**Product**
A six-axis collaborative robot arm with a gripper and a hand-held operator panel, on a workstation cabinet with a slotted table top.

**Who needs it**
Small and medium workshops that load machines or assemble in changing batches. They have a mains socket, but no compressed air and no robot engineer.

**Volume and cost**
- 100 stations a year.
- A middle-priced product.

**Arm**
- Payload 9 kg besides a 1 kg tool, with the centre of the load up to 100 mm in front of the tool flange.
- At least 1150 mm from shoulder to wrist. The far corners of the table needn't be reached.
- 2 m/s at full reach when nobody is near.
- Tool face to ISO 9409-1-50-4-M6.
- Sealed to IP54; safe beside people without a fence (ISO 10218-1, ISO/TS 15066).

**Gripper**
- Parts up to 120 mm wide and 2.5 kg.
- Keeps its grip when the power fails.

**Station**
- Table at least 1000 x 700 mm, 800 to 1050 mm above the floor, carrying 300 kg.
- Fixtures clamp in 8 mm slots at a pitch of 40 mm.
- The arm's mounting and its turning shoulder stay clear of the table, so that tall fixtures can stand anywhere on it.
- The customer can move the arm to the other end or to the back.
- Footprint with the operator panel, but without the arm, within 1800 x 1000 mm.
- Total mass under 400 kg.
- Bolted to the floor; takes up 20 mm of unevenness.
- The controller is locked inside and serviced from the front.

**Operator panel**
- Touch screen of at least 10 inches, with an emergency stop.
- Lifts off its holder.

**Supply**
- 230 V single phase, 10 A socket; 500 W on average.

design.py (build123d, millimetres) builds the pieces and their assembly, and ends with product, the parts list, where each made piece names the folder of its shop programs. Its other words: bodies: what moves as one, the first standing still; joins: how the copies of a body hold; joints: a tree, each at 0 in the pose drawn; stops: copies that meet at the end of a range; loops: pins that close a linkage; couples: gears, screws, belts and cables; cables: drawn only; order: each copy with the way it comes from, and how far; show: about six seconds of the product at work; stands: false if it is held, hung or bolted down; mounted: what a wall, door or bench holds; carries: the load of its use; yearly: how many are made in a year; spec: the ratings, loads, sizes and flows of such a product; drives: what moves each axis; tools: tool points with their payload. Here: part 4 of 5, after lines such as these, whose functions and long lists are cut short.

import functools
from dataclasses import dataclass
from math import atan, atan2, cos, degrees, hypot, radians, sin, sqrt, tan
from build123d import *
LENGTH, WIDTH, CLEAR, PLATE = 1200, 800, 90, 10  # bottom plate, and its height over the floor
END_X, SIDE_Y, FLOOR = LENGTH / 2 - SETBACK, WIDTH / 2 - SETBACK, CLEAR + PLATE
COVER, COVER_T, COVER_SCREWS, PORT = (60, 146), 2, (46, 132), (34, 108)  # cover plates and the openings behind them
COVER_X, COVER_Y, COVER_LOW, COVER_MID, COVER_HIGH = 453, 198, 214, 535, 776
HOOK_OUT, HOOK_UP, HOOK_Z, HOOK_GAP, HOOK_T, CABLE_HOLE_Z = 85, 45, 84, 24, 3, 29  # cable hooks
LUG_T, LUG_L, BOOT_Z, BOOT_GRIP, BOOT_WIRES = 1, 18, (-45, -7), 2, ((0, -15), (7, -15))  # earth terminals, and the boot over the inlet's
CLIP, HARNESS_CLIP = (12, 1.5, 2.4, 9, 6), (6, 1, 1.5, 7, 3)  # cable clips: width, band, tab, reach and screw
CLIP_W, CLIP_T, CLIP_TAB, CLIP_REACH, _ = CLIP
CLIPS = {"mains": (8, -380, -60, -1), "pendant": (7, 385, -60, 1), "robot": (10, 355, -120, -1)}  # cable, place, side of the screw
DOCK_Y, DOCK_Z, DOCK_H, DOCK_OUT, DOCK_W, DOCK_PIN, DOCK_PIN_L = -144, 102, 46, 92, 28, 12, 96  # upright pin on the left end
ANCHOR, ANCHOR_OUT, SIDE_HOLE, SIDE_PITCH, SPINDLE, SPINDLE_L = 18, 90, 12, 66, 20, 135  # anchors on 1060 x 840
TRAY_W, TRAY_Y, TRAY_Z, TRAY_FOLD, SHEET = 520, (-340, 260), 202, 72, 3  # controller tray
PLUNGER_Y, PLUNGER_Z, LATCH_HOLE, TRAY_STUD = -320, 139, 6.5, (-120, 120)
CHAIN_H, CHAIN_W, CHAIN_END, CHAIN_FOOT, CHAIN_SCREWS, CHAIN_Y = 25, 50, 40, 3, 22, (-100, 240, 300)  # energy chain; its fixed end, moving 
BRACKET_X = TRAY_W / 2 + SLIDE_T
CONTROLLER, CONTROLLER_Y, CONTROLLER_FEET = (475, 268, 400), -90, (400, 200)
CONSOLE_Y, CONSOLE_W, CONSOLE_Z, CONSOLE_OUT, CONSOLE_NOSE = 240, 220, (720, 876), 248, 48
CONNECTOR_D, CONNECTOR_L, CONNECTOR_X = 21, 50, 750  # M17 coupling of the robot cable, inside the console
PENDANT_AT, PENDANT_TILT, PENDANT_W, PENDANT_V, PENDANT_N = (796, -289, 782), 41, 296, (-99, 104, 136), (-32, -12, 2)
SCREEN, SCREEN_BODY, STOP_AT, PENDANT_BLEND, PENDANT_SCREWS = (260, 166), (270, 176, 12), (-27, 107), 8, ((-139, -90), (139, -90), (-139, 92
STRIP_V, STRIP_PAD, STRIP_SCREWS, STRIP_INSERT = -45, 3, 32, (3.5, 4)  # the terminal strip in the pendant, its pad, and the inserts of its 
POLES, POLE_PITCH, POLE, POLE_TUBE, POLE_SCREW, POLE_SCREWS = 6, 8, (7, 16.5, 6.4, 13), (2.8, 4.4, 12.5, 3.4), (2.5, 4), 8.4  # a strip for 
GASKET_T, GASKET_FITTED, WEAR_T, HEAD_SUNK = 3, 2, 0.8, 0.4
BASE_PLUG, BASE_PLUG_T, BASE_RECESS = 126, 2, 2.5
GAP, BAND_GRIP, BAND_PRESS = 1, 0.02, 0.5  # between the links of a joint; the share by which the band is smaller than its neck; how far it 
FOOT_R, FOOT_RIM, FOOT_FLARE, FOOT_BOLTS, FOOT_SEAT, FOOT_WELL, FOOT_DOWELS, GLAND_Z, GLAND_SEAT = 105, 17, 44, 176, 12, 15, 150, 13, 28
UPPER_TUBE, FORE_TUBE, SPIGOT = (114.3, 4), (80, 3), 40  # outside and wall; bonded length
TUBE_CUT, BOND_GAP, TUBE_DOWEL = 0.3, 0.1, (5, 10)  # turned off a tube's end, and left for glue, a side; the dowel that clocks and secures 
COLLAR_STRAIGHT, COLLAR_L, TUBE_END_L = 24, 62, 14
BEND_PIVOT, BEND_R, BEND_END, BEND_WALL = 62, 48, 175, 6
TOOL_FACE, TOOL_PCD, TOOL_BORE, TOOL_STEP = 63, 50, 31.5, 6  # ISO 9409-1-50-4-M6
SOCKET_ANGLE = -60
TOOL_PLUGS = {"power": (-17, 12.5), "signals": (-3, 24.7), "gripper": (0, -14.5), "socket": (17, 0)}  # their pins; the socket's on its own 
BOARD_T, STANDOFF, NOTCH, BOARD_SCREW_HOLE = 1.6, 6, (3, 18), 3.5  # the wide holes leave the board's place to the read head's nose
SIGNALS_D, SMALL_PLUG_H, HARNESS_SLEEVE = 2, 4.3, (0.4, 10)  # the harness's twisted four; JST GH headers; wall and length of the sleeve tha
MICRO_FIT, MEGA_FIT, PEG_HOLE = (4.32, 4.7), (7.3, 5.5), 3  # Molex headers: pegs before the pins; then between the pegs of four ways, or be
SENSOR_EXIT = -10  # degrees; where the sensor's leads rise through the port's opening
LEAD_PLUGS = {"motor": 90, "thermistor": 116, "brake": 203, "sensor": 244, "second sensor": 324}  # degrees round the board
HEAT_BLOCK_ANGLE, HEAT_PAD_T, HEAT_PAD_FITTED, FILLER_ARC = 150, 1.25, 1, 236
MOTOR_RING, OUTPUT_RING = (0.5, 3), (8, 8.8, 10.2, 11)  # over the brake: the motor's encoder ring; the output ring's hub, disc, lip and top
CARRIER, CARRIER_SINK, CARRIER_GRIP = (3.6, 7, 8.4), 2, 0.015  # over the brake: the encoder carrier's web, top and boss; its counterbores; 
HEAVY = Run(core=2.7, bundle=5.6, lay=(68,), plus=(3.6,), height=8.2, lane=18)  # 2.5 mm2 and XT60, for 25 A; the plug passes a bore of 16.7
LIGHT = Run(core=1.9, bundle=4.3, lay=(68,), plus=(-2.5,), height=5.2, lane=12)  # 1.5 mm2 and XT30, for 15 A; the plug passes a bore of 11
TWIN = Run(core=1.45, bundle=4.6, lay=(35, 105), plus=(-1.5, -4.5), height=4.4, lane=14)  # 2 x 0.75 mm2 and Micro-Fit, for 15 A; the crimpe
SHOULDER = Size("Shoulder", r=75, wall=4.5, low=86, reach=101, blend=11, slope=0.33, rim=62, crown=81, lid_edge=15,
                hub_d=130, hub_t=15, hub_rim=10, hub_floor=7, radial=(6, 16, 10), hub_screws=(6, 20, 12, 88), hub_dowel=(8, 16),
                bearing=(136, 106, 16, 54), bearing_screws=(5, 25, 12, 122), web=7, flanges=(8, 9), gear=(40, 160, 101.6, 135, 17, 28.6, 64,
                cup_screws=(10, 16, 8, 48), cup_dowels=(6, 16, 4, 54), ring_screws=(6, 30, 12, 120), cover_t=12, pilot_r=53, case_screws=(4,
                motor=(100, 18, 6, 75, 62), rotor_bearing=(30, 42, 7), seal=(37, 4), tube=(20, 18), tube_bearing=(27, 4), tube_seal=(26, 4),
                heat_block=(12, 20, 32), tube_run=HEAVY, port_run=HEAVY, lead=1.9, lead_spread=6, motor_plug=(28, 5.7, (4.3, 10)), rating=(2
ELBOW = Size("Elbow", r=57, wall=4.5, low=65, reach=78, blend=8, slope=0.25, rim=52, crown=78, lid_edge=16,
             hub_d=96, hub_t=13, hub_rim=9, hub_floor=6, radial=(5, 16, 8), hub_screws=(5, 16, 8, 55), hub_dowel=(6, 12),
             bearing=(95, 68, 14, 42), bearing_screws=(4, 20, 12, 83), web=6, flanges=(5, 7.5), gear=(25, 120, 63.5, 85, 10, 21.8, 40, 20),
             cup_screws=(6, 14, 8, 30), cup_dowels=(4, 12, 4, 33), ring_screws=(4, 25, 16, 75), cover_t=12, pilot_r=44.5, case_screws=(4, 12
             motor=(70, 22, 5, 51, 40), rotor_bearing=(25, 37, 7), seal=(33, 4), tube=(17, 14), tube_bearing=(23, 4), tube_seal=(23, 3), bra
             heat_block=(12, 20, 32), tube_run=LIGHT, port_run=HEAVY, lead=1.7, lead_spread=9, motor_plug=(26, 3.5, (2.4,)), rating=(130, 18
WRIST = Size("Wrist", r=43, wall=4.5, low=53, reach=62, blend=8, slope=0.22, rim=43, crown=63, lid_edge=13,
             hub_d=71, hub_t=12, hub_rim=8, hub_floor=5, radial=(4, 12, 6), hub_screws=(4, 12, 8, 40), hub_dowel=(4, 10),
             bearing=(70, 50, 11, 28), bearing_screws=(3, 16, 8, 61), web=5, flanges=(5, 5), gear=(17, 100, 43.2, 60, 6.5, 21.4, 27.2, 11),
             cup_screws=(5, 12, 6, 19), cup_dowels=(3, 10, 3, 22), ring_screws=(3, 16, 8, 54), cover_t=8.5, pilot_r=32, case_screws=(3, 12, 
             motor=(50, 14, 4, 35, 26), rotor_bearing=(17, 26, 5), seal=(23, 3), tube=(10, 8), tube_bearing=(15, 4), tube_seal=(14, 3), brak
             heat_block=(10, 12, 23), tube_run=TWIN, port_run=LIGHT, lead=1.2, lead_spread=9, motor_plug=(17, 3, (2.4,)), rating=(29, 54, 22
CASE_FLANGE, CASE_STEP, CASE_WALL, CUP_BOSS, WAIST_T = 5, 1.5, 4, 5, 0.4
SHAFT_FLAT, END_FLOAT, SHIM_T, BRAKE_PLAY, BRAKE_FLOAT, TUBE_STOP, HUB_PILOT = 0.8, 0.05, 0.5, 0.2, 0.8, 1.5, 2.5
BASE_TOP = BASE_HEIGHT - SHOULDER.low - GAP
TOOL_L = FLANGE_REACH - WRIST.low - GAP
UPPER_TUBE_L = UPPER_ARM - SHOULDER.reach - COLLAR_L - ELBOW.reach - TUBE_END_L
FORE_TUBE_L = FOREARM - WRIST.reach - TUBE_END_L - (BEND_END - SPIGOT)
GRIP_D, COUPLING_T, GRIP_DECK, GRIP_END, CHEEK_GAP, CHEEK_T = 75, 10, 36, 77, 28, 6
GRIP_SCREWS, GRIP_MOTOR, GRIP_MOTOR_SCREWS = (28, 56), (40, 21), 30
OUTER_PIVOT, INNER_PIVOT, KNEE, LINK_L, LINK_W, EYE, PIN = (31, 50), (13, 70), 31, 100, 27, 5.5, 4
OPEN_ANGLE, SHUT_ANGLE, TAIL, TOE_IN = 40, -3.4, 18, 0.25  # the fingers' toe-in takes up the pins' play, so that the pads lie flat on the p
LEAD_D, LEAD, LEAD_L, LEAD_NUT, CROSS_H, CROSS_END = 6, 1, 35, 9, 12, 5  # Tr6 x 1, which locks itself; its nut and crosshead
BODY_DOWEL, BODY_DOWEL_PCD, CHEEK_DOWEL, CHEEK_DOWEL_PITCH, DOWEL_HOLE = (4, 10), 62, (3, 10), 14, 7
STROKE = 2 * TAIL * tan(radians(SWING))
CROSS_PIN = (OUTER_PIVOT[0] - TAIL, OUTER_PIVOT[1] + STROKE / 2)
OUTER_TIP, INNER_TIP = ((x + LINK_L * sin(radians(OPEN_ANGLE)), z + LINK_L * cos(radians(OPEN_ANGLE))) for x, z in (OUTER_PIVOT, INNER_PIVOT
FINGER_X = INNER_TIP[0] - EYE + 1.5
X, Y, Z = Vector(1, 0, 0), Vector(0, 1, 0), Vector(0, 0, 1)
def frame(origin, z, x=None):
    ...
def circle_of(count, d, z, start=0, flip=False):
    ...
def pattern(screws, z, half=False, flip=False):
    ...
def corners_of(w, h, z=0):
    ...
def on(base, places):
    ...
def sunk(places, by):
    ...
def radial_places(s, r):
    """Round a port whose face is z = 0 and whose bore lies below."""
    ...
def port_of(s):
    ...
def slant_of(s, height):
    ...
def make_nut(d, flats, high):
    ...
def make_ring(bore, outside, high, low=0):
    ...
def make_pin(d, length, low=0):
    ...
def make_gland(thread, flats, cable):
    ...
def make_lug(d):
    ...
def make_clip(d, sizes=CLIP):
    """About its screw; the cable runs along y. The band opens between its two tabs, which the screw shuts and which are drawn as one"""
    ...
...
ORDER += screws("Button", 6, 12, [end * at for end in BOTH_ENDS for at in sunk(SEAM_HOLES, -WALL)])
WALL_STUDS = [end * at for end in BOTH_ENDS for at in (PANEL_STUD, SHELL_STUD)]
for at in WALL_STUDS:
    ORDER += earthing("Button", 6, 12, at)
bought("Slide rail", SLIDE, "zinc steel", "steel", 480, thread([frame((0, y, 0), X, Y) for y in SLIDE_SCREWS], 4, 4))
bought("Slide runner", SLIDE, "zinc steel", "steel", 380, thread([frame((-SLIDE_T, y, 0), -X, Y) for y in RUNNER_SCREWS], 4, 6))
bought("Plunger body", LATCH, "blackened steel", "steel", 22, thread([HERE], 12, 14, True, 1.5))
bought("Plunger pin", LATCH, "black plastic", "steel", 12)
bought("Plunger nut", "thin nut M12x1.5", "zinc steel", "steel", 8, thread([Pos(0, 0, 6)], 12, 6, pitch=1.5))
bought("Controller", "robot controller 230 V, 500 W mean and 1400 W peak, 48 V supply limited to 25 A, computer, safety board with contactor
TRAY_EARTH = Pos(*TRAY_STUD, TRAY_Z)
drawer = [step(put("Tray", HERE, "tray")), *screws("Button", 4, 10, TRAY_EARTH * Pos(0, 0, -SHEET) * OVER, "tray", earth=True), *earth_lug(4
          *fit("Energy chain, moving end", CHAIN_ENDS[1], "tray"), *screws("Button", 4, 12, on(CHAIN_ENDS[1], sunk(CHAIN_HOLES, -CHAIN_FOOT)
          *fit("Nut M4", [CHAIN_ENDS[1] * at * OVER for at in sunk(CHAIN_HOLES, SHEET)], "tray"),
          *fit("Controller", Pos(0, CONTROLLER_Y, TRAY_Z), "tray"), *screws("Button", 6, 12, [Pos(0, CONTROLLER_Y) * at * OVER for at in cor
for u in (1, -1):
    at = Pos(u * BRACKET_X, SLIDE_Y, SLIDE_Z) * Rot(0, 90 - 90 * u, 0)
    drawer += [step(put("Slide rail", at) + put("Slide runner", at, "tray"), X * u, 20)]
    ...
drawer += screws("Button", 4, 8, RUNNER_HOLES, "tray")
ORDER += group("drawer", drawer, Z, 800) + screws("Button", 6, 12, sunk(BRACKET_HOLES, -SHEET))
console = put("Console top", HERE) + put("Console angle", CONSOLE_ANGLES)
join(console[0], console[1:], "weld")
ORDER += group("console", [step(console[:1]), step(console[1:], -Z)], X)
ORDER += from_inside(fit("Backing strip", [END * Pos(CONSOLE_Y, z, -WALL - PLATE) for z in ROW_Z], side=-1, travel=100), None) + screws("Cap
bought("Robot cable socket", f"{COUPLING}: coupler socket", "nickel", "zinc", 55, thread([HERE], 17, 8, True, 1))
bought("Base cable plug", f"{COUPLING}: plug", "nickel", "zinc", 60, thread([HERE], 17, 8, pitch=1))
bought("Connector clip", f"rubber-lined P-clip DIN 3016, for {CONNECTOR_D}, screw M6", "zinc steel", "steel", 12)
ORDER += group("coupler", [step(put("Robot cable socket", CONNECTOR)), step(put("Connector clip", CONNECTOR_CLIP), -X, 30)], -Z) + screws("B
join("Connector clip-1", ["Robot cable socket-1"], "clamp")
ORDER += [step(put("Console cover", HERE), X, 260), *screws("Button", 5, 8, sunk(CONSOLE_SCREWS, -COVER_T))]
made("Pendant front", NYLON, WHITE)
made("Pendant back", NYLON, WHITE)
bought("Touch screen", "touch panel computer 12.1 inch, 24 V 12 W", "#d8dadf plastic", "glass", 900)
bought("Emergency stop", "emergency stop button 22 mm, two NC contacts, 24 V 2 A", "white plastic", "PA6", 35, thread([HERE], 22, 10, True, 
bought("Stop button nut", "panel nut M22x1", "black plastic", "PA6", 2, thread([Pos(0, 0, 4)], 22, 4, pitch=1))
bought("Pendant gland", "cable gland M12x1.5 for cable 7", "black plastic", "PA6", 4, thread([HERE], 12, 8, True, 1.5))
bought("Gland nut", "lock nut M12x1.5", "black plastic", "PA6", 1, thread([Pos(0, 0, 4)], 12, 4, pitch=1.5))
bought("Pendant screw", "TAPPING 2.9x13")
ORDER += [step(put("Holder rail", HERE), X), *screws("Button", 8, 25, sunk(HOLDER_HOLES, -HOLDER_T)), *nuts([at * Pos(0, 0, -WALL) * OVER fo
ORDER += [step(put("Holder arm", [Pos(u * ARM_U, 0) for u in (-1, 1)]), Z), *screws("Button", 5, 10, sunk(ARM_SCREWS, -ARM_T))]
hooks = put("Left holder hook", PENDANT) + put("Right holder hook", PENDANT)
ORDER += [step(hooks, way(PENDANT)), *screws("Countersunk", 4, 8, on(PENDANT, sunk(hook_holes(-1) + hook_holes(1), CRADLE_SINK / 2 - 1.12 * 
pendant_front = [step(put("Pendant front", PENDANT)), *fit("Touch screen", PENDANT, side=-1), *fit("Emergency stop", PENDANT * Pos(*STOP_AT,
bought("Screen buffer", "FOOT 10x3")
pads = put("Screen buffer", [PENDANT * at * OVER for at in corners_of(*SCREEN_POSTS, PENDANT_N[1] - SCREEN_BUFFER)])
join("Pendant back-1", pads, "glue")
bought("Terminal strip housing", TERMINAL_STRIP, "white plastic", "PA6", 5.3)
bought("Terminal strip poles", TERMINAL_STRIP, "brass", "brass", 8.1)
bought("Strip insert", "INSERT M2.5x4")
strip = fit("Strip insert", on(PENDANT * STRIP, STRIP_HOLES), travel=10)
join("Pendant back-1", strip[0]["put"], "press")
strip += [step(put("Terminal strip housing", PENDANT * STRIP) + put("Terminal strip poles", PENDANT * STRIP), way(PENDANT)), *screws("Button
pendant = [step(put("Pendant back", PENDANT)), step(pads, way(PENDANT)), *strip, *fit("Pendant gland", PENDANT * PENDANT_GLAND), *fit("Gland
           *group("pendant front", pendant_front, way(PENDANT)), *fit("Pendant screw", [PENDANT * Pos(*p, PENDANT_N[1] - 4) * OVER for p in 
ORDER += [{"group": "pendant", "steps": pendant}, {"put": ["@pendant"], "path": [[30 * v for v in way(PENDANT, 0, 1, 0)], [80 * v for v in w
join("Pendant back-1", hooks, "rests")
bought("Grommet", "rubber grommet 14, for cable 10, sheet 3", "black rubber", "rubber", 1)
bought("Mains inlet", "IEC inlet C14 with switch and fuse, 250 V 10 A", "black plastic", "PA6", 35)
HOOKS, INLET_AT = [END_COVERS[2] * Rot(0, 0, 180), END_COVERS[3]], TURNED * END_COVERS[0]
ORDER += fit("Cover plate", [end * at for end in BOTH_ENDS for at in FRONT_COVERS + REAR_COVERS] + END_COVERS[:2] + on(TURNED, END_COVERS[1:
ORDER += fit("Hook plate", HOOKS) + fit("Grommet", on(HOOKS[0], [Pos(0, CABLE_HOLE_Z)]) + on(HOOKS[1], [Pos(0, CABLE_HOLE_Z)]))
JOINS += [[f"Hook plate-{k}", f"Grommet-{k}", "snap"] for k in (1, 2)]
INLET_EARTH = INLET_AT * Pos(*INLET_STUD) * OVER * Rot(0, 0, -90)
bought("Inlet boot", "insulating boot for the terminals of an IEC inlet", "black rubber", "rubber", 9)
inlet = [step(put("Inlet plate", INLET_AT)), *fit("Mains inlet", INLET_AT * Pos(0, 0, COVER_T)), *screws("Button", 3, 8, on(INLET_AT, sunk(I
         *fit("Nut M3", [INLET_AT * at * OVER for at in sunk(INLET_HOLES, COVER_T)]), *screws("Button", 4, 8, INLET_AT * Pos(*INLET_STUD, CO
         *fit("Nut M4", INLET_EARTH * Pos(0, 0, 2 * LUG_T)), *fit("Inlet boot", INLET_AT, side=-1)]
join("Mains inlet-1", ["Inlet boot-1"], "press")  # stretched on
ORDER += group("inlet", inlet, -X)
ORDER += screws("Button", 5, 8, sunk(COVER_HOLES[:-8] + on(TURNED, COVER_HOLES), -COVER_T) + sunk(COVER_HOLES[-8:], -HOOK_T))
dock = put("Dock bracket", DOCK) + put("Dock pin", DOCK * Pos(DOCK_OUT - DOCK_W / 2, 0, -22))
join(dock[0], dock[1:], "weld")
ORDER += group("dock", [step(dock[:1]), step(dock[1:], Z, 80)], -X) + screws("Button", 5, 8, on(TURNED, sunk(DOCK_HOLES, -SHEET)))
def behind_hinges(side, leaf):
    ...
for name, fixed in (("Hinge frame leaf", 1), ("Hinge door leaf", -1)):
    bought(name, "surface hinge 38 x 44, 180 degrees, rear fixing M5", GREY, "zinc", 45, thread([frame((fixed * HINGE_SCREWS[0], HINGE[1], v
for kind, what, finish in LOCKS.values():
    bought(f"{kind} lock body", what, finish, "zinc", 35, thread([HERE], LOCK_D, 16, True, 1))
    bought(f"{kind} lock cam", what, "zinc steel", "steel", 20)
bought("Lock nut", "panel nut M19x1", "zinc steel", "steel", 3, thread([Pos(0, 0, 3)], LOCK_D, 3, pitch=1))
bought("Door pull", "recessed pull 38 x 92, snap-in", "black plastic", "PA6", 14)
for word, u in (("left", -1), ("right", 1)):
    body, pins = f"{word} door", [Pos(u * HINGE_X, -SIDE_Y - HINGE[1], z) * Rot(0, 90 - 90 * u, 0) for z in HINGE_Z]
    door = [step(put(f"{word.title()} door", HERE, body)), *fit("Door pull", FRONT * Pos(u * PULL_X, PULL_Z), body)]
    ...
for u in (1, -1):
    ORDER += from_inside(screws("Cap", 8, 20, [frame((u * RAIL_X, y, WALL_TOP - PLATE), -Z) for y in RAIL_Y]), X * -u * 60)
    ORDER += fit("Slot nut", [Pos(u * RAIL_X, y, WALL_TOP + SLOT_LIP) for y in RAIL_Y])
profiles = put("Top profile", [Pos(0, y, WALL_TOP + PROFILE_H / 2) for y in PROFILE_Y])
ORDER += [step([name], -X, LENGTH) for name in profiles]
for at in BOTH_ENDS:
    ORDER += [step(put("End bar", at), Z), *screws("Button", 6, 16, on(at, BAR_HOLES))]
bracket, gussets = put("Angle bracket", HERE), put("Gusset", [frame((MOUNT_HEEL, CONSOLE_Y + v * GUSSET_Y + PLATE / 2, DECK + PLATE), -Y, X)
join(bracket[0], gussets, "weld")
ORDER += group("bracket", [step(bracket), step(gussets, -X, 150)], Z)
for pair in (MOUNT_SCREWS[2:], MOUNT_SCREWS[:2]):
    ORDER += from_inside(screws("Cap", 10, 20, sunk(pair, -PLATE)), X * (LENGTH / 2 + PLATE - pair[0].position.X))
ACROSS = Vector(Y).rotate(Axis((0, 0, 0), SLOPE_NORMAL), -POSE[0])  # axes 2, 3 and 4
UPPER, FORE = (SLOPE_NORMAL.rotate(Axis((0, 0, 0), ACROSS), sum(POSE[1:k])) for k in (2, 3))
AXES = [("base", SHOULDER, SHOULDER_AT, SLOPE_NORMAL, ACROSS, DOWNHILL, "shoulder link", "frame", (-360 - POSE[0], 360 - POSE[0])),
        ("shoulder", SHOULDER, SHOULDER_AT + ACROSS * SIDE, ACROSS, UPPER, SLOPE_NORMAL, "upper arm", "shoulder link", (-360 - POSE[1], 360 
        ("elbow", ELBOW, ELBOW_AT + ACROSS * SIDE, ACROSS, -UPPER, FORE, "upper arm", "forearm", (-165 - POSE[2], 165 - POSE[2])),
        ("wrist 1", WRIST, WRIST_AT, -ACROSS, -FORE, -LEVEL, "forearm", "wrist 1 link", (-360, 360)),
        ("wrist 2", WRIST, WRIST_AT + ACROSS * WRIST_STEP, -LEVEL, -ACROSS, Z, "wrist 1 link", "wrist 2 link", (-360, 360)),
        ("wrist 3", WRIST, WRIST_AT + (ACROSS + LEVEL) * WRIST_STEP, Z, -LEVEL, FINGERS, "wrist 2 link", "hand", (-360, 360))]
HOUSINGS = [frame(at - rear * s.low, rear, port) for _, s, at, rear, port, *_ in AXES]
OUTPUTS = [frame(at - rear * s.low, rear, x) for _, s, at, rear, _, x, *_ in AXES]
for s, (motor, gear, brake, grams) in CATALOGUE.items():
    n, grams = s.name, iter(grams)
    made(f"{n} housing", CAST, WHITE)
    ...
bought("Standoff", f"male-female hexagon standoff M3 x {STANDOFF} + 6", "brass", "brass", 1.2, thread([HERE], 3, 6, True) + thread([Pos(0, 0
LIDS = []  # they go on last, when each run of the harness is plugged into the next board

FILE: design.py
def module(k):
    """Lays out one joint, and gives the steps that build it on the bench. It leaves the bench with its run of the harness threaded, looped and clipped;
    the tail is fed into the next link before the port between them is closed."""
    name, s, _, rear, _, _, link, output, span = AXES[k]
    at, out, rotor, n = HOUSINGS[k], OUTPUTS[k], f"{name} rotor", s.name
    width, far = s.rotor_bearing[2], s.low + s.crown

    def add_piece(piece, place=at, body=link, side=1):
        return fit(f"{n} {piece}", place, body, side, travel=far)

    def joined(a, b, how):
        JOINS.append([last(f"{n} {a}"), last(f"{n} {b}"), how])

    def ball_bearing(z, side):
        """Pressed on by its inner ring; the outer one slips into its seat."""
        rings = put(f"{n} ball bearing inner ring", at * Pos(0, 0, z), rotor) + put(f"{n} ball bearing outer ring", at * Pos(0, 0, z), link)
        joined("rotor shaft", "ball bearing inner ring", "press")
        return [step(rings, rear * side, 60)]

    steps = [step(put(f"{n} housing", at, link)), *add_piece("torque sensor"),
             step(put(f"{n} roller bearing outer ring", at, link) + put(f"{n} roller bearing inner ring", out, output), -rear, 30),
             *screws("Cap", *s.bearing_screws[:2], on(at, pattern(s.bearing_screws, s.bearing_screws[0] + 0.8, flip=True)), link),
             *dowels(f"{n} cup dowel", s.cup_dowels, on(out, cup_pins(s, s.bearing[2] + CUP_BOSS - s.cup_dowels[1])), output, last(f"{n} roller bearing inner ring"), hard=True),
             *add_piece("flexspline", out, output), *screws("Cap", *s.cup_screws[:2], on(out, pattern(s.cup_screws, s.bearing[2] + CUP_BOSS)), output, grade="12.9"), *add_piece("circular spline")]
    shaft = [step(put(f"{n} rotor shaft", at, rotor)), *add_piece("rotor", body=rotor), *ball_bearing(s.z_case - width, -1), *ball_bearing(s.z_wall, 1),
             *add_piece("gear cover", side=-1), *add_piece("lip seal", at * Pos(0, 0, s.z_cover + 0.2), side=-1), *add_piece("wave generator", body=rotor, side=-1),
             *add_piece("tube seal", at * Pos(0, 0, tube_seal_z(s)), rotor, -1)]
    steps += group(f"{name} shaft", shaft, rear, far) + screws("Cap", *s.ring_screws[:2], on(at, pattern(s.ring_screws, s.z_heads, half=True)), link)
    case = [step(put(f"{n} stator case", at, link)), *add_piece("shim", at * Pos(0, 0, s.z_wall + width + END_FLOAT), side=-1), *add_piece("stator", side=-1)]
    sleeves = fit(f"{n} lead sleeve", on(at, lead_holes(s)), link, travel=10)
    join(last(f"{n} stator case"), [each["put"][0] for each in sleeves], "glue")
    steps += group(f"{name} stator", case + sleeves, rear, far) + screws("Cap", *s.case_screws[:2], on(at, pattern(s.case_screws, s.z_flange, half=True)), link)
    steps += [{"put": put(f"{n} gap filler", at, link), "in_place": "poured"}]
    steps += [step(put(f"{n} brake body", at, link) + put(f"{n} brake disc", at, rotor), rear, 80), *add_piece("motor encoder ring", at * Pos(0, 0, s.z_rear + MOTOR_RING[0]), rotor)]
    seat = Pos(0, 0, s.z_rear + CARRIER[0])
    carrier = [step(put(f"{n} encoder carrier", at, link)), step(put(f"{n} tube bearing outer ring", at * seat, link) + put(f"{n} tube bearing inner ring", out * seat, output), -rear, 20)]
    steps += group(f"{name} carrier", carrier, rear, 80) + screws("Cap", 3, s.brake[2], on(at, circle_of(3, brake_circle(s), s.z_carrier - CARRIER_SINK)), link) + fit("Standoff", on(at, board_posts(s, s.z_carrier)), link)
    steps += add_piece("heat block", at * heat_block_at(s) * Pos(0, 0, s.z_carrier)) + add_piece("heat pad", at * heat_block_at(s) * Pos(0, 0, s.z_board - HEAT_PAD_FITTED))
    hub = [step(put(f"{n} hub", out, output)), *dowels(f"{n} hub dowel", s.hub_dowel, out * hub_pin(s, -s.hub_floor), output, last(f"{n} hub")), *add_piece("cable tube", out, output)]
    steps += group(f"{name} hub", hub, -rear, s.z_board + 10) + screws("Cap", *s.hub_screws[:2], on(out, pattern(s.hub_screws, -s.hub_floor, half=True, flip=True)), output)
    board = [step(put(f"{n} drive board", at * Pos(0, 0, s.z_board), link)), *add_piece("encoder read head", side=-1)]
    steps += add_piece("output encoder ring", body=output) + group(f"{name} board", board, rear) + screws("Button", 3, 6, on(at, board_posts(s, s.z_board + BOARD_T)), link)
    # the harness is threaded from the hub's side and plugged into the board; then the clip is wrapped round its sleeve behind the loop, and the slit grommet round it in the board
    clip = out * hub_clip(s)
    steps += [{"put": put(f"{n} harness sleeve", clip * in_clip(sleeved(s), HARNESS_CLIP), output), "in_place": "threaded"}, {"put": put(f"{n} harness clip", clip, output), "in_place": "opened"},
              *screws("Button", 3, 6, clip * Pos(0, 0, HARNESS_CLIP[2]), output), {"put": put(f"{n} board grommet", at * Pos(0, 0, s.z_board), link), "in_place": "opened"}]
    steps += add_piece("wear ring", out * Pos(0, 0, -WEAR_T), output, -1)
    LIDS.extend(add_piece("gasket", at * slant_of(s, s.rim)) + add_piece("lid"))
    for a, b, how in (("gear cover", "lip seal", "press"), ("rotor shaft", "rotor", "glue"), ("rotor shaft", "wave generator", "glue"), ("wave generator", "tube seal", "press"), ("rotor shaft", "motor encoder ring", "glue"),
                      ("stator case", "stator", "glue"), ("housing", "gap filler", "glue"), ("encoder carrier", "tube bearing outer ring", "press"), ("encoder carrier", "heat block", "glue"), ("heat block", "heat pad", "glue"),
                      ("hub", "cable tube", "press"), ("cable tube", "output encoder ring", "glue"), ("drive board", "encoder read head", "solder"), ("harness clip", "harness sleeve", "clamp"),
                      ("drive board", "board grommet", "snap"), ("housing", "lid", "snap")):
        joined(a, b, how)
    carried = k < 2  # the first two housings turn about their outputs
    joint(name, "hinge", *((output, link) if carried else (link, output)), at, rear, span)
    joint(rotor, "hinge", link, rotor, at, rear)
    COUPLES.append({"follows": rotor, "drive": name, "ratio": s.gear[1] * (1 if carried else -1), "between": [last(f"{n} wave generator"), last(f"{n} flexspline")], "unit": True})
    DRIVES.append({"joint": name, "by": [last(f"{n} stator"), last(f"{n} rotor")], "rated": s.rating[0], "peak": s.rating[1], "speed": s.rating[2], "brake": True})
    return steps


def close_port(s, at, owner, body):
    """Radial screws of a port, and the band that is stretched over them."""
    steps = screws("Countersunk", *s.radial[:2], on(at, radial_places(s, s.neck - HEAD_SUNK)), body)
    band = put(f"{s.name} band", at, body)
    join(owner, band, "press")  # held by its own stretch
    return steps + [{"put": band, "in_place": "opened"}]

for name in ("Base", "Upper arm collar", "Upper arm tube", "Upper arm end", "Forearm tube", "Forearm end", "Tool flange"):
    made(name, ALU, WHITE)
made("Elbow bend", CAST, WHITE)
made("Base plug", ALU, "aluminium")
made("Tool board", "FR4", "green")
bought("Tool contact", "sealed spring contact socket 12, 6 ways, 24 V 2 A", "black plastic", "PBT", 1.5)
bought("Base gland", "cable gland M16x1.5 for cable 10", "black plastic", "PA6", 7, thread([HERE], 16, 8, True, 1.5))
bought("Tool socket", "circular connector M8, 8 pins, 24 V 2 A", "nickel", "brass", 3, thread([HERE], 8, 7, True, 1))
PORTS = [at * port_of(axis[1]) for at, axis in zip(HOUSINGS, AXES)]
MOUTHS = [at * Pos(0, 0, -GAP) for at in OUTPUTS]
UPPER_END, FORE_END = PORTS[2], PORTS[3]
UPPER_TUBE_AT, FORE_TUBE_AT = PORTS[1] * Pos(0, 0, COLLAR_L), FORE_END * Pos(0, 0, TUBE_END_L)

foot = [step(put("Base", BASE)), *fit("Base gland", BASE * BASE_GLAND, travel=12), *fit("Base plug", BASE * Pos(0, 0, BASE_RECESS - BASE_PLUG_T), side=-1)]
join("Base-1", ["Base plug-1"], "glue")
ORDER += dowels("Base dowel", (8, 18), on(BASE, sunk(FOOT_PINS, PLATE)), "frame", "Angle bracket-1") + group("foot", foot, SLOPE_NORMAL)
ORDER += screws("Cap", 8, 35, on(BASE, sunk(FOOT_HOLES, -FOOT_SEAT))) + nuts([BASE * at * Pos(0, 0, -PLATE) * OVER for at in FOOT_HOLES])
ORDER += group("base joint", module(0), SLOPE_NORMAL, 30) + close_port(SHOULDER, MOUTHS[0], "Base-1", "frame")
ORDER += fit("Base cable plug", CONNECTOR, travel=120)  # the base joint's tail has left through the gland with its crimped contacts, which now click into the plug
ORDER += group("shoulder joint", module(1), ACROSS, 30) + close_port(SHOULDER, PORTS[0], "Shoulder housing-1", "shoulder link")
upper = [step(put("Upper arm collar", PORTS[1], "upper arm")), *fit("Upper arm tube", UPPER_TUBE_AT, "upper arm", travel=50), *fit("Upper arm end", UPPER_END, "upper arm", -1, 50)]
join("Upper arm tube-1", ["Upper arm collar-1", "Upper arm end-1"], "glue")
for at, owner in zip(tube_holes(UPPER_TUBE, UPPER_TUBE_L, 1), ("Upper arm collar-1", "Upper arm end-1")):
    upper += dowels("Tube dowel", TUBE_DOWEL, sunk([UPPER_TUBE_AT * at], TUBE_DOWEL[1]), "upper arm", owner)
ORDER += group("upper arm", upper, UPPER, 30) + close_port(SHOULDER, PORTS[1], "Shoulder housing-2", "upper arm")
ORDER += group("elbow joint", module(2), UPPER, 30) + close_port(ELBOW, PORTS[2], "Elbow housing-1", "upper arm")
fore = [step(put("Elbow bend", MOUTHS[2], "forearm")), *fit("Forearm tube", FORE_TUBE_AT, "forearm", -1, 50), *fit("Forearm end", FORE_END, "forearm", -1, 50)]
join("Forearm tube-1", ["Elbow bend-1", "Forearm end-1"], "glue")
for at, owner in ((FORE_TUBE_AT * tube_holes(FORE_TUBE, FORE_TUBE_L, -1)[0], "Forearm end-1"), (MOUTHS[2] * BEND_HOLE * Pos(0, 0, -0.6), "Elbow bend-1")):
    fore += dowels("Tube dowel", TUBE_DOWEL, sunk([at], TUBE_DOWEL[1]), "forearm", owner)
PIECES["Tube dowel"]["finish"] = WHITE  # flush, and painted over
ORDER += group("forearm", fore, -ACROSS, 30) + close_port(ELBOW, MOUTHS[2], "Elbow bend-1", "forearm")
for k in (3, 4, 5):
    ORDER += group(f"{AXES[k][0]} joint", module(k), -AXES[k][4], 20) + close_port(WRIST, PORTS[k], last("Wrist housing"), AXES[k][6])
TOOL_BASE = MOUTHS[5] * TOOL_FLOOR
flange = [step(put("Tool flange", MOUTHS[5], "hand")), *fit("Tool socket", MOUTHS[5] * TOOL_SOCKET, "hand"), *fit("Tool contact", TOOL_BASE, "hand"), *fit("Standoff", on(TOOL_BASE, TOOL_POSTS), "hand"),
          *fit("Tool board", TOOL_BASE * Pos(0, 0, STANDOFF), "hand"), *screws("Button", 3, 6, on(TOOL_BASE, sunk(TOOL_POSTS, -STANDOFF - BOARD_T)), "hand")]
join("Tool flange-1", ["Tool contact-1"], "glue")
ORDER += group("flange", flange, -Z, 40) + close_port(WRIST, MOUTHS[5], "Tool flange-1", "hand") + LIDS

# gripper
HAND = MOUTHS[5] * Pos(0, 0, -TOOL_L) * OVER
for name in ("Gripper coupling", "Gripper body", "Gripper cheek"):
    made(name, ALU, "#d9d9db aluminium")
for name in ("Outer link", "Inner link", "Finger"):
    made(name, "aluminium 7075-T6", "#d9d9db aluminium")
made("Crosshead", "phosphor bronze", "bronze")
made("Finger pad", "silicone", "#cfcfd2 rubber")
GRIP_DRIVE = "flat brushless gear motor 40 x 21 with integral lead screw Tr6x1 and flanged nut, encoder, RS-485 driver and a thrust bearing for 1000 N, 24 V 25 W, 0.55 N m, peak 0.85, 600 rpm"
bought("Gripper motor", GRIP_DRIVE, "black plastic", "steel", 140, thread(circle_of(2, GRIP_MOTOR_SCREWS, 0), 3, 6))
bought("Lead screw", GRIP_DRIVE, "bright steel", "stainless steel", 12)
bought("Lead screw nut", GRIP_DRIVE, "bronze", "bronze", 3)
for name, size in (("Knuckle pin", "4x40"), ("Finger pin", "4x26"), ("Crosshead pin", "4x26")):
    bought(name, f"ISO2338 {size}")
MOTOR_AT, CROSS_AT = HAND * Pos(0, 0, COUPLING_T + GRIP_MOTOR[1] + 0.5), HAND * Pos(0, 0, CROSS_PIN[1])
hand = [step(put("Gripper body", HAND, "hand")), step(put("Gripper motor", MOTOR_AT, "hand") + put("Lead screw", MOTOR_AT, "grip screw"), way(HAND, z=-1)),
        *screws("Button", 3, 8, on(HAND, circle_of(2, GRIP_MOTOR_SCREWS, GRIP_DECK - 1.8)), "hand"), *dowels("Cheek dowel", CHEEK_DOWEL, on(HAND, sunk(CHEEK_PINS, CHEEK_DOWEL[1] - DOWEL_HOLE + 1)), "hand", "Gripper body-1"),
        *fit("Gripper cheek", [HAND * side * Pos(0, (CHEEK_GAP + CHEEK_T) / 2) for side in BOTH_ENDS], "hand"), *screws("Cap", 3, 12, on(HAND, sunk(CHEEK_SCREWS, GRIP_DECK - COUPLING_T - 6)), "hand")]
linkage, knuckles, LOOPS = [step(put("Crosshead", CROSS_AT * Rot(90, 0, 0), "crosshead")), *fit("Lead screw nut", CROSS_AT, "crosshead")], [], []
join("Crosshead-1", ["Lead screw nut-1"], "press")
joint("grip", "slide", "hand", "crosshead", CROSS_AT, way(HAND, z=-1), (0, STROKE))
joint("grip screw", "hinge", "hand", "grip screw", MOTOR_AT, way(HAND))
COUPLES.append({"follows": "grip screw", "drive": "grip", "ratio": 360 / LEAD, "between": ["Lead screw-1", "Lead screw nut-1"], "unit": True})
DRIVES.append({"joint": "grip", "by": ["Gripper motor-1", "Lead screw-1"], "rated": 600, "peak": 900, "speed": 10})
for word, at in (("first", HAND), ("second", HAND * TURNED)):
    outer, inner, finger = (f"{word} {part}" for part in ("outer link", "inner link", "finger"))
    axis = way(at, 0, 1, 0)
    linkage += [step(put("Outer link", at * Pos(OUTER_PIVOT[0], 0, OUTER_PIVOT[1]) * Rot(0, OPEN_ANGLE, 0), outer), way(at, 1, 0, 0), 20), *fit("Crosshead pin", at * pivot(CROSS_PIN, -13), "crosshead"),
                step(put("Finger", at, finger), way(at), 30), *fit("Finger pin", at * pivot(OUTER_TIP, -13), outer),
                moved(put("Inner link", at * Pos(INNER_PIVOT[0], 0, INNER_PIVOT[1]) * Rot(0, OPEN_ANGLE, 0), inner), Vector(way(at, -6, 0, 1)) * 14, Vector(axis) * 40),
                *fit("Finger pin", at * pivot(INNER_TIP, -13), inner),
                *fit("Finger pad", at * Pos(FINGER_X, 0, PAD_Z) * Rot(0, -TOE_IN, 0) * frame((0, 0, 0), -X, Y), finger, travel=10)]
    JOINS += [["Crosshead-1", last("Crosshead pin"), "press"], [last("Finger"), last("Finger pad"), "glue"],
              [last("Outer link"), BODIES[outer][1], "press"], [last("Inner link"), BODIES[inner][1], "press"]]
    knuckles += fit("Knuckle pin", [at * pivot(p, -20) for p in (OUTER_PIVOT, INNER_PIVOT)], "hand", travel=45)
    joint(outer, "hinge", "hand", outer, at * pivot(OUTER_PIVOT, 0), axis)
    joint(inner, "hinge", "hand", inner, at * pivot(INNER_PIVOT, 0), axis)
    joint(finger, "hinge", outer, finger, at * pivot(OUTER_TIP, 0), axis)
    LOOPS += [{"between": [inner, finger], "at": point(at * pivot(INNER_TIP, 0)), "axis": axis},
              {"between": [outer, "crosshead"], "type": "slot", "at": point(at * pivot(CROSS_PIN, 0)), "axis": axis, "along": way(at, -TAIL, 0, STROKE / 2)}]
JOINS += [[f"Gripper cheek-{c}", f"Knuckle pin-{k + 1}", "press"] for c in (1, 2) for k in range(4)]
hand += group("linkage", linkage, way(HAND), 50) + knuckles
ORDER += dowels("Flange dowel", (6, 16), HAND * Pos(TOOL_PCD / 2, 0, -8), "hand", "Tool flange-1")
coupling = [step(put("Gripper coupling", HAND, "hand")), *dowels("Body dowel", BODY_DOWEL, on(HAND, sunk(BODY_PINS, BODY_DOWEL[1] / 2)), "hand", "Gripper coupling-1")]
ORDER += group("coupling", coupling, way(HAND), 20) + screws("Cap", 6, 14, on(HAND, circle_of(4, TOOL_PCD, COUPLING_T - 6.3, 45)), "hand", 20)
ORDER += group("gripper", hand, way(HAND), 30)
for at in corners_of(*GRIP_SCREWS, GRIP_DECK - 8):
    ORDER += screws("Cap", 4, 25, HAND * at, "hand", 20)


# Supply and signals
#   230 V 10 A: fused inlet with switch, its terminals under a boot -> mains cable -> controller.
#   Earth: inlet -> a stud in its own plate and one in the bottom plate -> a wire to each panel and end shell -> a strap across a hinge of each door; controller -> a stud in the tray.
#   48 V 25 A, shared out by the controller: its safety contactor -> robot cable -> coupling in the console -> base gland -> 2.5 mm2 and XT60 from drive board to drive board as far as the elbow
#     -> a 15 A fuse on the elbow's board -> 1.5 mm2 and XT30 to the first wrist -> two cores of 0.75 mm2 a pole, from a Micro-Fit plug to an XT30, on to each next wrist and the tool board.
#   The twisted four beside those cores: CAN, which the tool board terminates, and the safety board's two stop lines of 48 V.
#     HOLD, 0.7 A, is the only supply of the brake coils, which are pulsed to 24 V; GATE, 0.3 A, the only supply of each board's 12 V and 3.3 V, so of its gate drivers. No motor can feed either line.
#     A stop brakes by the motors for 0.4 s at most; then both lines drop and the contactor opens, whatever the joints' controllers do.
#     With both lines up and the contactor open, the pendant lifts one brake at a time, so that the arm is moved by hand without drive power.
#   Each drive board: three-phase bridge -> motor leads (peaks of 27, 17 or 8.4 A; the shoulder has two leads and two contacts of 23 A a phase); two switches in series on HOLD -> brake lead;
#     an analogue input -> the winding's thermistor; 3.3 V and an amplifier input -> the lead of the torque sensor's first bridge; SPI -> the read head of both encoders, soldered under it.
#     Its second safety channel has a processor, clock, 3.3 V, amplifier and bus transceiver of its own -> the sensor's second bridge, and the read head's second sensor.
#     The two processors compare torque, place and speed; either can stop the joint alone, the second by the gate drivers' 12 V and by its switch of the brake.
#     Each kind of lead has a plug with its own number of ways: brake 2, thermistor 3, bus and stop lines 4, second bridge 5, first bridge 6.
#   Tool board: 48 V to 24 V 2 A, and an RS-485 bus of its own -> spring contacts for the gripper motor; the same, two inputs and two outputs -> tool socket.
#   24 V 1 A and two stop channels: controller -> pendant cable -> terminal strip. Two poles feed the screen; the other four lead straight to the two NC contacts of the emergency stop,
#     so that each channel is a loop of plain wire from the safety board. The cable's data pairs plug into the screen.
#   The controller's fan is inside it. Its three cables are clipped to the floor, and share the energy chain behind the tray.
#   The harness's strands lie loose, and twist between the board's grommet and the clip behind a loop in the hub; the plugs on the cables aren't drawn
def run(body, at, *points):
    """Points of a cable on one body, each a place and a heading."""
    return [(body, Vector(point(at, *p)), Vector(way(at, *heading))) for p, heading in points]


def back(points):
    return [(body, p, -heading) for body, p, heading in points[::-1]]


CHAIN_Z = [z + CHAIN_H / 2 + 0.5 for z in (FLOOR, TRAY_Z)]
CHAIN_R, CONTROLLER_BACK = (CHAIN_Z[1] - CHAIN_Z[0]) / 2, CONTROLLER_Y + CONTROLLER[1] / 2


def chain(x):
    """From the fixed end on the floor to the moving end on the tray."""
    return run("frame", Pos(x, 0), ((0, CHAIN_Y[0], CHAIN_Z[0]), Y), ((0, CHAIN_Y[0] + 180, CHAIN_Z[0]), Y)) + \
        run("tray", Pos(x, 0), ((0, CHAIN_Y[2], CHAIN_Z[0]), Y), ((0, CHAIN_Y[2] + CHAIN_R, CHAIN_Z[0] + CHAIN_R), Z), ((0, CHAIN_Y[2], CHAIN_Z[1]), -Y), ((0, CHAIN_Y[1], CHAIN_Z[1]), -Y))


def round_the_tray(u, x, out):
    """Along the floor, round the front of a slide bracket, through the chain and to the back of the controller."""
    z = FLOOR + 6
    return run("frame", HERE, ((u * (BRACKET_X + 66 + out), -240, z), -Y), ((u * (BRACKET_X + 66 + out), -320, z), -Y), ((u * (BRACKET_X + 26), -360 - out, z), X * -u), ((u * 120, -360 - out, z), X * -u),
               ((x, -220, CHAIN_Z[0]), Y)) + chain(x) + run("tray", Pos(x, 0), ((0, CHAIN_Y[1] - CHAIN_END, CHAIN_Z[1]), -Y), ((0, CONTROLLER_BACK, TRAY_Z + 50), -Y))


def clipped(name):
    d, x, y, _ = CLIPS[name]
    return run("frame", Pos(x, y, FLOOR + d / 2 + CLIP_T), ((0, CLIP_W, 0), -Y), ((0, -CLIP_W, 0), -Y))


LUG_END, EARTH = (0, -LUG_L, 2.4 + LUG_T), "#9bbf2a plastic"
cable(CHAIN_H, chain(0), "black plastic")  # the links between the energy chain's end brackets, drawn as one run
cable(8, run("frame", INLET_AT, ((0, 0, COVER_T - 28), -Z), ((0, 0, BOOT_Z[0] - 3), -Z)) + run("frame", HERE, ((-440, 90, FLOOR + 50), (1, -2, -1.5))) + clipped("mains") + round_the_tray(-1, -12, 0))
for wire, lug, lead_in in zip(BOOT_WIRES, (EARTH_STUD, INLET_EARTH), ([((0, -LUG_L - 20, 8), (0, 3, -1))], [((0, -LUG_L - 10, 48), -Z), ((0, -LUG_L - 10, LUG_END[2] + 10), -Z)])):
    cable(3, run("frame", INLET_AT, ((*wire, COVER_T - 28), -Z), ((*wire, BOOT_Z[0] - 3), -Z)) + run("frame", lug, *lead_in, (LUG_END, Y)), EARTH)
for wall, floor in zip(WALL_STUDS, FLOOR_STUDS):
    cable(3, run("frame", wall, (LUG_END, -Y)) + run("frame", floor, ((0, -LUG_L - 20, LUG_END[2] + 20), -Z), (LUG_END, Y)), EARTH)
cable(3, run("tray", TRAY_EARTH, (LUG_END, -Y)) + run("tray", HERE, ((TRAY_STUD[0], CONTROLLER_BACK, TRAY_Z + 30), -Y)), EARTH)
for word, u in (("left", -1), ("right", 1)):
    cable(3, run("frame", behind_hinges(u, 1)[0], (LUG_END, -Y), ((0, -LUG_L - 30, 22), (0, -1, 2)), ((u * 14, -LUG_L - 36, 34), X * u)) +
          run(f"{word} door", behind_hinges(u, -1)[0], ((u * 8, -LUG_L - 28, 22), (-u / 2, 1, -2)), (LUG_END, Y)), EARTH)
PENDANT_LOOP = [((805, -460, 570), (0, -1, -8)), ((765, -397, 252), (0, 1, -2)), ((801, -192, 91), (1, 6, -1)), ((815, 14, 109), (-1, 4, 1)), ((687, 174, 158), (-3, 1.4, 1))]
SHEATH_END = PENDANT * PENDANT_GLAND * Pos(0, 0, -16)
cable(7, run("frame", SHEATH_END, ((0, 0, 0), Z)) + run("frame", PENDANT * PENDANT_GLAND, ((0, 0, -8), Z), ((0, 0, 18), Z)) + run("frame", HERE, *PENDANT_LOOP) +
      run("frame", HOOKS[0], ((0, CABLE_HOLE_Z, 8), -Z), ((0, CABLE_HOLE_Z, -20), -Z)) + run("frame", HERE, ((450, 90, FLOOR + 30), (-1, -1.5, -0.6))) + clipped("pendant") + round_the_tray(1, 0, 9))
for k, x in enumerate(POLE_X):  # two cores for each stop channel, then 24 V and its return
    colour, (near, far) = f"{('#e0c020', '#e0c020', '#e07a1f', '#e07a1f', '#c02020', 'black')[k]} plastic", ([((x, v * (POLE_TUBE[2] / 2 + out), POLE_TUBE[3]), Y) for out in (0, 4)] for v in (-1, 1))
    cable(1.5, run("frame", SHEATH_END * Rot(0, 0, 180 - 36 * k), ((2.4, 0, 0), -Z)) + run("frame", PENDANT * STRIP, *near[::-1]), colour)
    across = 4 * k - 6
    end = [((STOP_AT[0] + across, STOP_AT[1] - out, PENDANT_N[2] - 21), Y) for out in (30, sqrt(11 ** 2 - across ** 2))] if k < 4 else [((x, 0, -SCREEN_BODY[2]), (0, 1, 1))]
    cable(1.5, run("frame", PENDANT * STRIP, *far) + run("frame", PENDANT, *end), colour)
cable(3, run("frame", SHEATH_END * Pos(0, -1), ((0, 0, 0), -Z)) + run("frame", PENDANT, ((0, STRIP_V - 20, -SCREEN_BODY[2]), (0, 1, 1))), "#3050b0 plastic")
NOSE_X, CONNECTOR_Z = LENGTH / 2 + CONSOLE_OUT, CONNECTOR.position.Z

cable(10, run("frame", BASE * BASE_GLAND, ((0, 0, -8), Z), ((0, 0, 18), Z)) +
      run("frame", CONSOLE, ((NOSE_X + 14, 0, CONNECTOR_Z + 53), DOWNHILL), ((NOSE_X + 23, 0, CONNECTOR_Z + 31), -Z), ((NOSE_X - 8, 0, CONNECTOR_Z), -X)) + run("frame", CONNECTOR, ((0, 0, CONNECTOR_L), -Z)))
cable(10, run("frame", CONNECTOR, ((0, 0, -CONNECTOR_L), -Z)) + run("frame", CONSOLE, ((END_X + 50, 0, CONNECTOR_Z - 53), -Z), ((END_X + 60, 5, COVER_MID + HOOK_Z - 4), -Z)) +
      run("frame", HOOKS[1], ((0, CABLE_HOLE_Z, 8), -Z), ((0, CABLE_HOLE_Z, -20), -Z)) + run("frame", HERE, ((480, 120, 400), (-1, -1, -3)), ((390, 20, FLOOR + 90), (-0.6, -1, -1.6))) + clipped("robot") + round_the_tray(1, 12, 0))

# the harness: strands 1 and 2 are the 48 V cores, -1 and -2 their returns, and 0 is the twisted four
STRANDS, BEND = {1: "#c02020 plastic", -1: "black plastic", 0: "#e07a1f plastic"}, 3.3  # a bend's radius in diameters


def strands(size):
    return [(pole * k, STRANDS[pole]) for pole in (1, -1) for k in range(1, len(size.lay) + 1)] + [(0, STRANDS[0])]


def signed(values, strand):
    return values[abs(strand) - 1] * strand / abs(strand)


def pin_of(header, size, strand):
    """Across the header; where a pole has two cores and one pin, they lie side by side in its cup."""
    if len(header.plus) == len(size.plus):
        return signed(header.plus, strand)
    return signed([header.plus[0] + u * size.core / 2 for u in (1, -1)], strand)


def thickness(size, strand):
    return size.core if strand else SIGNALS_D


def in_bundle(size, strand, side, middle):
    """A strand's points beside those of the bundle's middle; side is where the cores lie at the first."""
    points, before = [], middle[0][2]
    for body, p, heading in middle:
        if before.cross(heading).length > 1e-6:
            side = side.rotate(Axis((0, 0, 0), before.cross(heading)), before.get_angle(heading))
        out = side.rotate(Axis((0, 0, 0), heading), signed(size.lay, strand) if strand else 180)
        points.append((body, p + out * (size.bundle - thickness(size, strand)) / 2, heading))
        before = heading
    return points


def down_the_tube(k, strand):
    """From its plug, through the grommet and the cable tube, round a loop in the hub and through the clip."""
    s, link, output = AXES[k][1], *AXES[k][6:8]
    size, bend, loop = s.tube_run, BEND * thickness(s.tube_run, strand), 4 * max(s.tube_run.core, SIGNALS_D)
    level, low, (_, y, z) = s.z_board + BOARD_T + (size.height if strand else SMALL_PLUG_H) / 2, -s.hub_floor - loop, (hub_clip(s) * in_clip(sleeved(s), HARNESS_CLIP)).position
    plug = [((pin_of(size, size, strand), along, level), Y) for along in (s.tube_plugs[0][1], -bend - 1.5)] if strand else [((along, 0, level), X) for along in (s.tube_plugs[1][0], -bend)]
    clip = HARNESS_SLEEVE[1] / 2
    middle = run(link, HOUSINGS[k], ((0, 0, s.z_board - 3.2), -Z)) + \
        run(output, OUTPUTS[k], ((0, 0, -s.hub_floor), -Z), ((0, loop, low), Y), ((-loop, 2 * loop, low), -X), ((-2 * loop, loop, low), -Y), ((-2 * loop, y + 2 * loop - clip, low), -Y), ((-clip, y, z), X), ((clip, y, z), X))
    return run(link, HOUSINGS[k], *plug) + in_bundle(size, strand, Vector(way(HOUSINGS[k], 0, -1, 0)), middle)


def down_the_lane(k, size, strand, and_out=False):
    """From its plug, over the board's edge and down the wall to the port's opening; and out of that, into an arm's tube."""
    s, d = AXES[k][1], thickness(size, strand)
    x, y = (s.port_plugs[0][0], -pin_of(s.port_run, size, strand)) if strand else s.port_plugs[1]
    level, lane = s.z_board + BOARD_T + (s.port_run.height if strand else SMALL_PLUG_H) / 2, sqrt((s.bore_r - d / 2 - 0.5) ** 2 - y ** 2)
    out = [((lane + 0.3 * s.core_r, y, s.low + 0.5 * s.core_r), X)] * and_out
    return run(AXES[k][6], HOUSINGS[k], ((x, y, level), X), ((lane - BEND * d, y, level), X), ((lane, y, level - BEND * d), -Z), ((lane, y, s.low + 0.8 * s.core_r), -Z), *out)


TOOL_TOP = TOOL_BASE * Pos(0, 0, STANDOFF + BOARD_T)
for strand, colour in strands(HEAVY):
    heavy, light = thickness(HEAVY, strand), thickness(LIGHT, strand)
    foot = run("frame", BASE, ((30, -15, BASE_TOP / 2), -Z), ((FOOT_R - 45, 0, GLAND_Z), X), ((FOOT_R - 15, 0, GLAND_Z), X))
    cable(heavy, down_the_tube(0, strand) + in_bundle(HEAVY, strand, Y, foot), colour)
    cable(heavy, down_the_tube(1, strand) + back(down_the_lane(0, HEAVY, strand)), colour)
    bore = run("upper arm", UPPER_TUBE_AT, ((0, 0, 0), Z), ((0, 0, UPPER_TUBE_L - SPIGOT), Z))
    cable(heavy, down_the_lane(1, HEAVY, strand, True) + in_bundle(HEAVY, strand, ACROSS, bore) + back(down_the_lane(2, HEAVY, strand, True)), colour)
    bore = run("forearm", MOUTHS[2] * BEND_AXIS, ((0, 0, BEND_PIVOT), Z)) + run("forearm", FORE_TUBE_AT, ((0, 0, SPIGOT), -Z))
    cable(light, down_the_tube(2, strand) + in_bundle(LIGHT, strand, ACROSS, bore) + back(down_the_lane(3, LIGHT, strand, True)), colour)
for strand, colour in strands(TWIN):
    for k in (3, 4):
        cable(thickness(TWIN, strand), down_the_tube(k, strand) + back(down_the_lane(k + 1, TWIN, strand)), colour)
    x, y = TOOL_PLUGS["power" if strand else "signals"]
    y, z = (y - pin_of(LIGHT, TWIN, strand), LIGHT.height / 2) if strand else (y, SMALL_PLUG_H / 2)
    cable(thickness(TWIN, strand), down_the_tube(5, strand) + run("hand", TOOL_TOP, ((y / 2 + 10, y / 2 - 5, z + 7), Y), ((5, y, z), -X), ((x, y, z), -X)), colour)
cable(SIGNALS_D, run("hand", TOOL_TOP, ((*TOOL_PLUGS["gripper"], SMALL_PLUG_H / 2), Y), ((0, -3 * SIGNALS_D, SMALL_PLUG_H / 2), Y), ((0, 0, SMALL_PLUG_H / 2 - 3 * SIGNALS_D), -Z)) + run("hand", TOOL_BASE, ((0, 0, 1), -Z)))
cable(2.5, run("hand", TOOL_BASE * Rot(0, 0, SOCKET_ANGLE), ((*TOOL_PLUGS["socket"], STANDOFF - SMALL_PLUG_H / 2), X)) + run("hand", MOUTHS[5] * TOOL_SOCKET, ((0, 0, -7), Z)))

# the leads in each joint: the motor's go over the board's edge, the others to sockets under it; the sensor's two rise through the port's opening
for at, (_, s, *_, link, _, _) in zip(HOUSINGS, AXES):
    (pins, pitch, rows), winding, bend = s.motor_plug, (s.motor[0] / 2 - 2, 0, lead_holes(s)[0].position.Z), 3 * s.lead
    for k, hole in enumerate(lead_holes(s)[:-1]):
        phase, row = divmod(k, len(rows))
        lane, level = s.bore_r - s.lead / 2 - 0.5 - (s.lead + 0.3) * (len(rows) - 1 - row), s.z_board + BOARD_T + rows[row]
        cable(s.lead, run(link, at * Rot(0, 0, degrees(atan2(hole.position.Y, hole.position.X))), (winding, X), ((lane - bend, 0, winding[2]), X), ((lane, 0, winding[2] + bend), Z)) +
              run(link, at * Pos((1 - phase) * pitch, 0), ((0, lane - 0.2, level - bend), Z), ((0, lane - 0.2 - bend, level), -Y), ((0, pins + MEGA_FIT[1] * (len(rows) - 1 - row), level), -Y)),
              f"{('#b02020', 'white', 'black')[phase]} plastic")
    lane, bend, level, waist, past = max(s.motor[0] / 2 + CASE_WALL, s.brake[0] / 2) + 5, 4.5, s.z_board - SMALL_PLUG_H / 2, sum(s.waist) / 2, s.cover_r + 2
    for name, d, colour in (("thermistor", 1, "white"), ("brake", 1.5, "black"), ("sensor", 1.5, "#3050b0"), ("second sensor", 1.5, "#e0c020")):
        turned = at * Rot(0, 0, LEAD_PLUGS[name])
        if "sensor" in name:
            rises = SENSOR_EXIT if name == "sensor" else SENSOR_EXIT / 2
            start = run(link, at * Rot(0, 0, rises), ((s.sensor_r[0] + WAIST_T, 0, waist), X), ((past - bend, 0, waist), X), ((past, 0, waist + bend), Z), ((past, 0, s.z_flange + 2), Z))
            for k in (1, 2):
                start += run(link, at * Rot(0, 0, rises + (LEAD_PLUGS[name] - 360 - rises) * k / 3), ((lane, 0, s.z_flange + (level - s.z_flange) * (k + 0.3) / 3.3), (0, -2, 1) if name == "sensor" else (0, -1, 2)))
        else:
            r, _, z = winding if name == "thermistor" else (s.brake[0] / 2, 0, s.z_brake + 3)
            start = run(link, turned, ((r, 0, z), X), ((lane - bend, 0, z), X), ((lane, 0, z + bend), Z))
        cable(d, start + run(link, turned, ((lane, 0, level - bend), Z), ((lane - bend, 0, level), -X), ((s.lead_plug_r, 0, level), -X)), f"{colour} plastic")


def arm_to(*angles):
    return {"move": {axis[0]: angle for axis, angle in zip(AXES, angles)}, "seconds": 1.1}


if __name__ == "__main__":
    assembly = Compound(children=[
        *copies("Bottom plate", make_bottom_plate()),  # Bottom plate
        *copies("Foot plate", make_foot_plate()),  # Foot plate
        *copies("Foot spindle, thread lock", make_pin(SPINDLE, SPINDLE_L, -SPINDLE_L)),  # Foot spindle, thread lock
        *copies("Foot nut", make_nut(20, 30, 10)),  # Foot nut
        *copies("End shell", make_end_shell()),  # End shell
        *copies("Wall rail", make_wall_rail()),  # Wall rail
        *copies("Earth lock washer M6", make_ring(6.4, 11, LUG_T)),  # Earth lock washer M6
        *copies("Earth lug M6", make_lug(6)),  # Earth lug M6
        *copies("Energy chain, fixed end", make_chain_end()),  # Energy chain, fixed end
        *copies("Cable clip 8", make_clip(8)),  # Cable clip 8
        *copies("Cable clip 7", make_clip(7)),  # Cable clip 7
        *copies("Cable clip 10", make_clip(10)),  # Cable clip 10
        *copies("Rear wall", make_panel(False)),  # Rear wall
        *copies("Front frame", make_panel(True)),  # Front frame
        *copies("Door stop", make_door_stop()),  # Door stop
        *copies("Door buffer", make_ring(0, 10, 3, -3)),  # Door buffer
        *copies("Tray", make_tray()),  # Tray
        *copies("Earth lock washer M4", make_ring(4.3, 8, LUG_T)),  # Earth lock washer M4
        *copies("Earth lug M4", make_lug(4)),  # Earth lug M4
        *copies("Nut M4", make_nut(4, 7, 3.2)),  # Nut M4
        *copies("Energy chain, moving end", make_chain_end()),  # Energy chain, moving end
        *copies("Controller", make_controller()),  # Controller
        *copies("Slide rail", make_slide_rail()),  # Slide rail
        *copies("Slide runner", make_slide_runner()),  # Slide runner
        *copies("Slide bracket", make_slide_bracket()),  # Slide bracket
        *copies("Plunger body", make_plunger_body()),  # Plunger body
        *copies("Plunger pin", make_plunger_pin()),  # Plunger pin
        *copies("Plunger nut", make_nut(12, 18, 6)),  # Plunger nut
        *copies("Console top", make_console_top()),  # Console top
        *copies("Console angle", make_console_angle()),  # Console angle
        *copies("Backing strip", make_backing_strip()),  # Backing strip
        *copies("Robot cable socket", make_connector(False)),  # Robot cable socket
        *copies("Connector clip", make_clip(CONNECTOR_D)),  # Connector clip
        *copies("Console cover", make_console_cover()),  # Console cover
        *copies("Holder rail", make_holder_rail()),  # Holder rail
        *copies("Washer M8", make_ring(8.4, 16, 1.6)),  # Washer M8
        *copies("Nut M8", make_nut(8, 13, 6.8)),  # Nut M8
        *copies("Holder arm", make_holder_arm()),  # Holder arm
        *copies("Left holder hook", make_holder_hook(-1)),  # Left holder hook
        *copies("Right holder hook", make_holder_hook(1)),  # Right holder hook
        *copies("Pendant front", make_pendant_front()),  # Pendant front
        *copies("Touch screen", make_screen()),  # Touch screen
        *copies("Emergency stop", make_stop_button()),  # Emergency stop
        *copies("Stop button nut", make_ring(22, 27, 4)),  # Stop button nut
        *copies("Screen buffer", make_ring(0, 10, 3, -3)),  # Screen buffer
        *copies("Pendant back", make_pendant_back()),  # Pendant back
        *copies("Strip insert", make_ring(2.5, STRIP_INSERT[0], STRIP_INSERT[1], -STRIP_INSERT[1])),  # Strip insert
        *copies("Terminal strip housing", make_strip_housing()),  # Terminal strip housing
        *copies("Terminal strip poles", make_strip_poles()),  # Terminal strip poles
        *copies("Pendant gland", make_gland(12, 15, 7)),  # Pendant gland
        *copies("Gland nut", make_nut(12, 15, 4)),  # Gland nut
        *copies("Pendant screw", make_tapping_screw()),  # Pendant screw
        *copies("Cover plate", make_cover_plate()),  # Cover plate
        *copies("Hook plate", make_hook_plate()),  # Hook plate
        *copies("Grommet", make_grommet()),  # Grommet
        *copies("Inlet plate", make_cover_plate(inlet=True)),  # Inlet plate
        *copies("Mains inlet", make_inlet()),  # Mains inlet
        *copies("Nut M3", make_nut(3, 5.5, 2.4)),  # Nut M3
        *copies("Inlet boot", make_inlet_boot()),  # Inlet boot
        *copies("Dock bracket", make_dock_bracket()),  # Dock bracket
        *copies("Dock pin", make_ring(0, DOCK_PIN, DOCK_PIN_L)),  # Dock pin
        *copies("Left door", make_door(-1)),  # Left door
        *copies("Door pull", make_pull()),  # Door pull
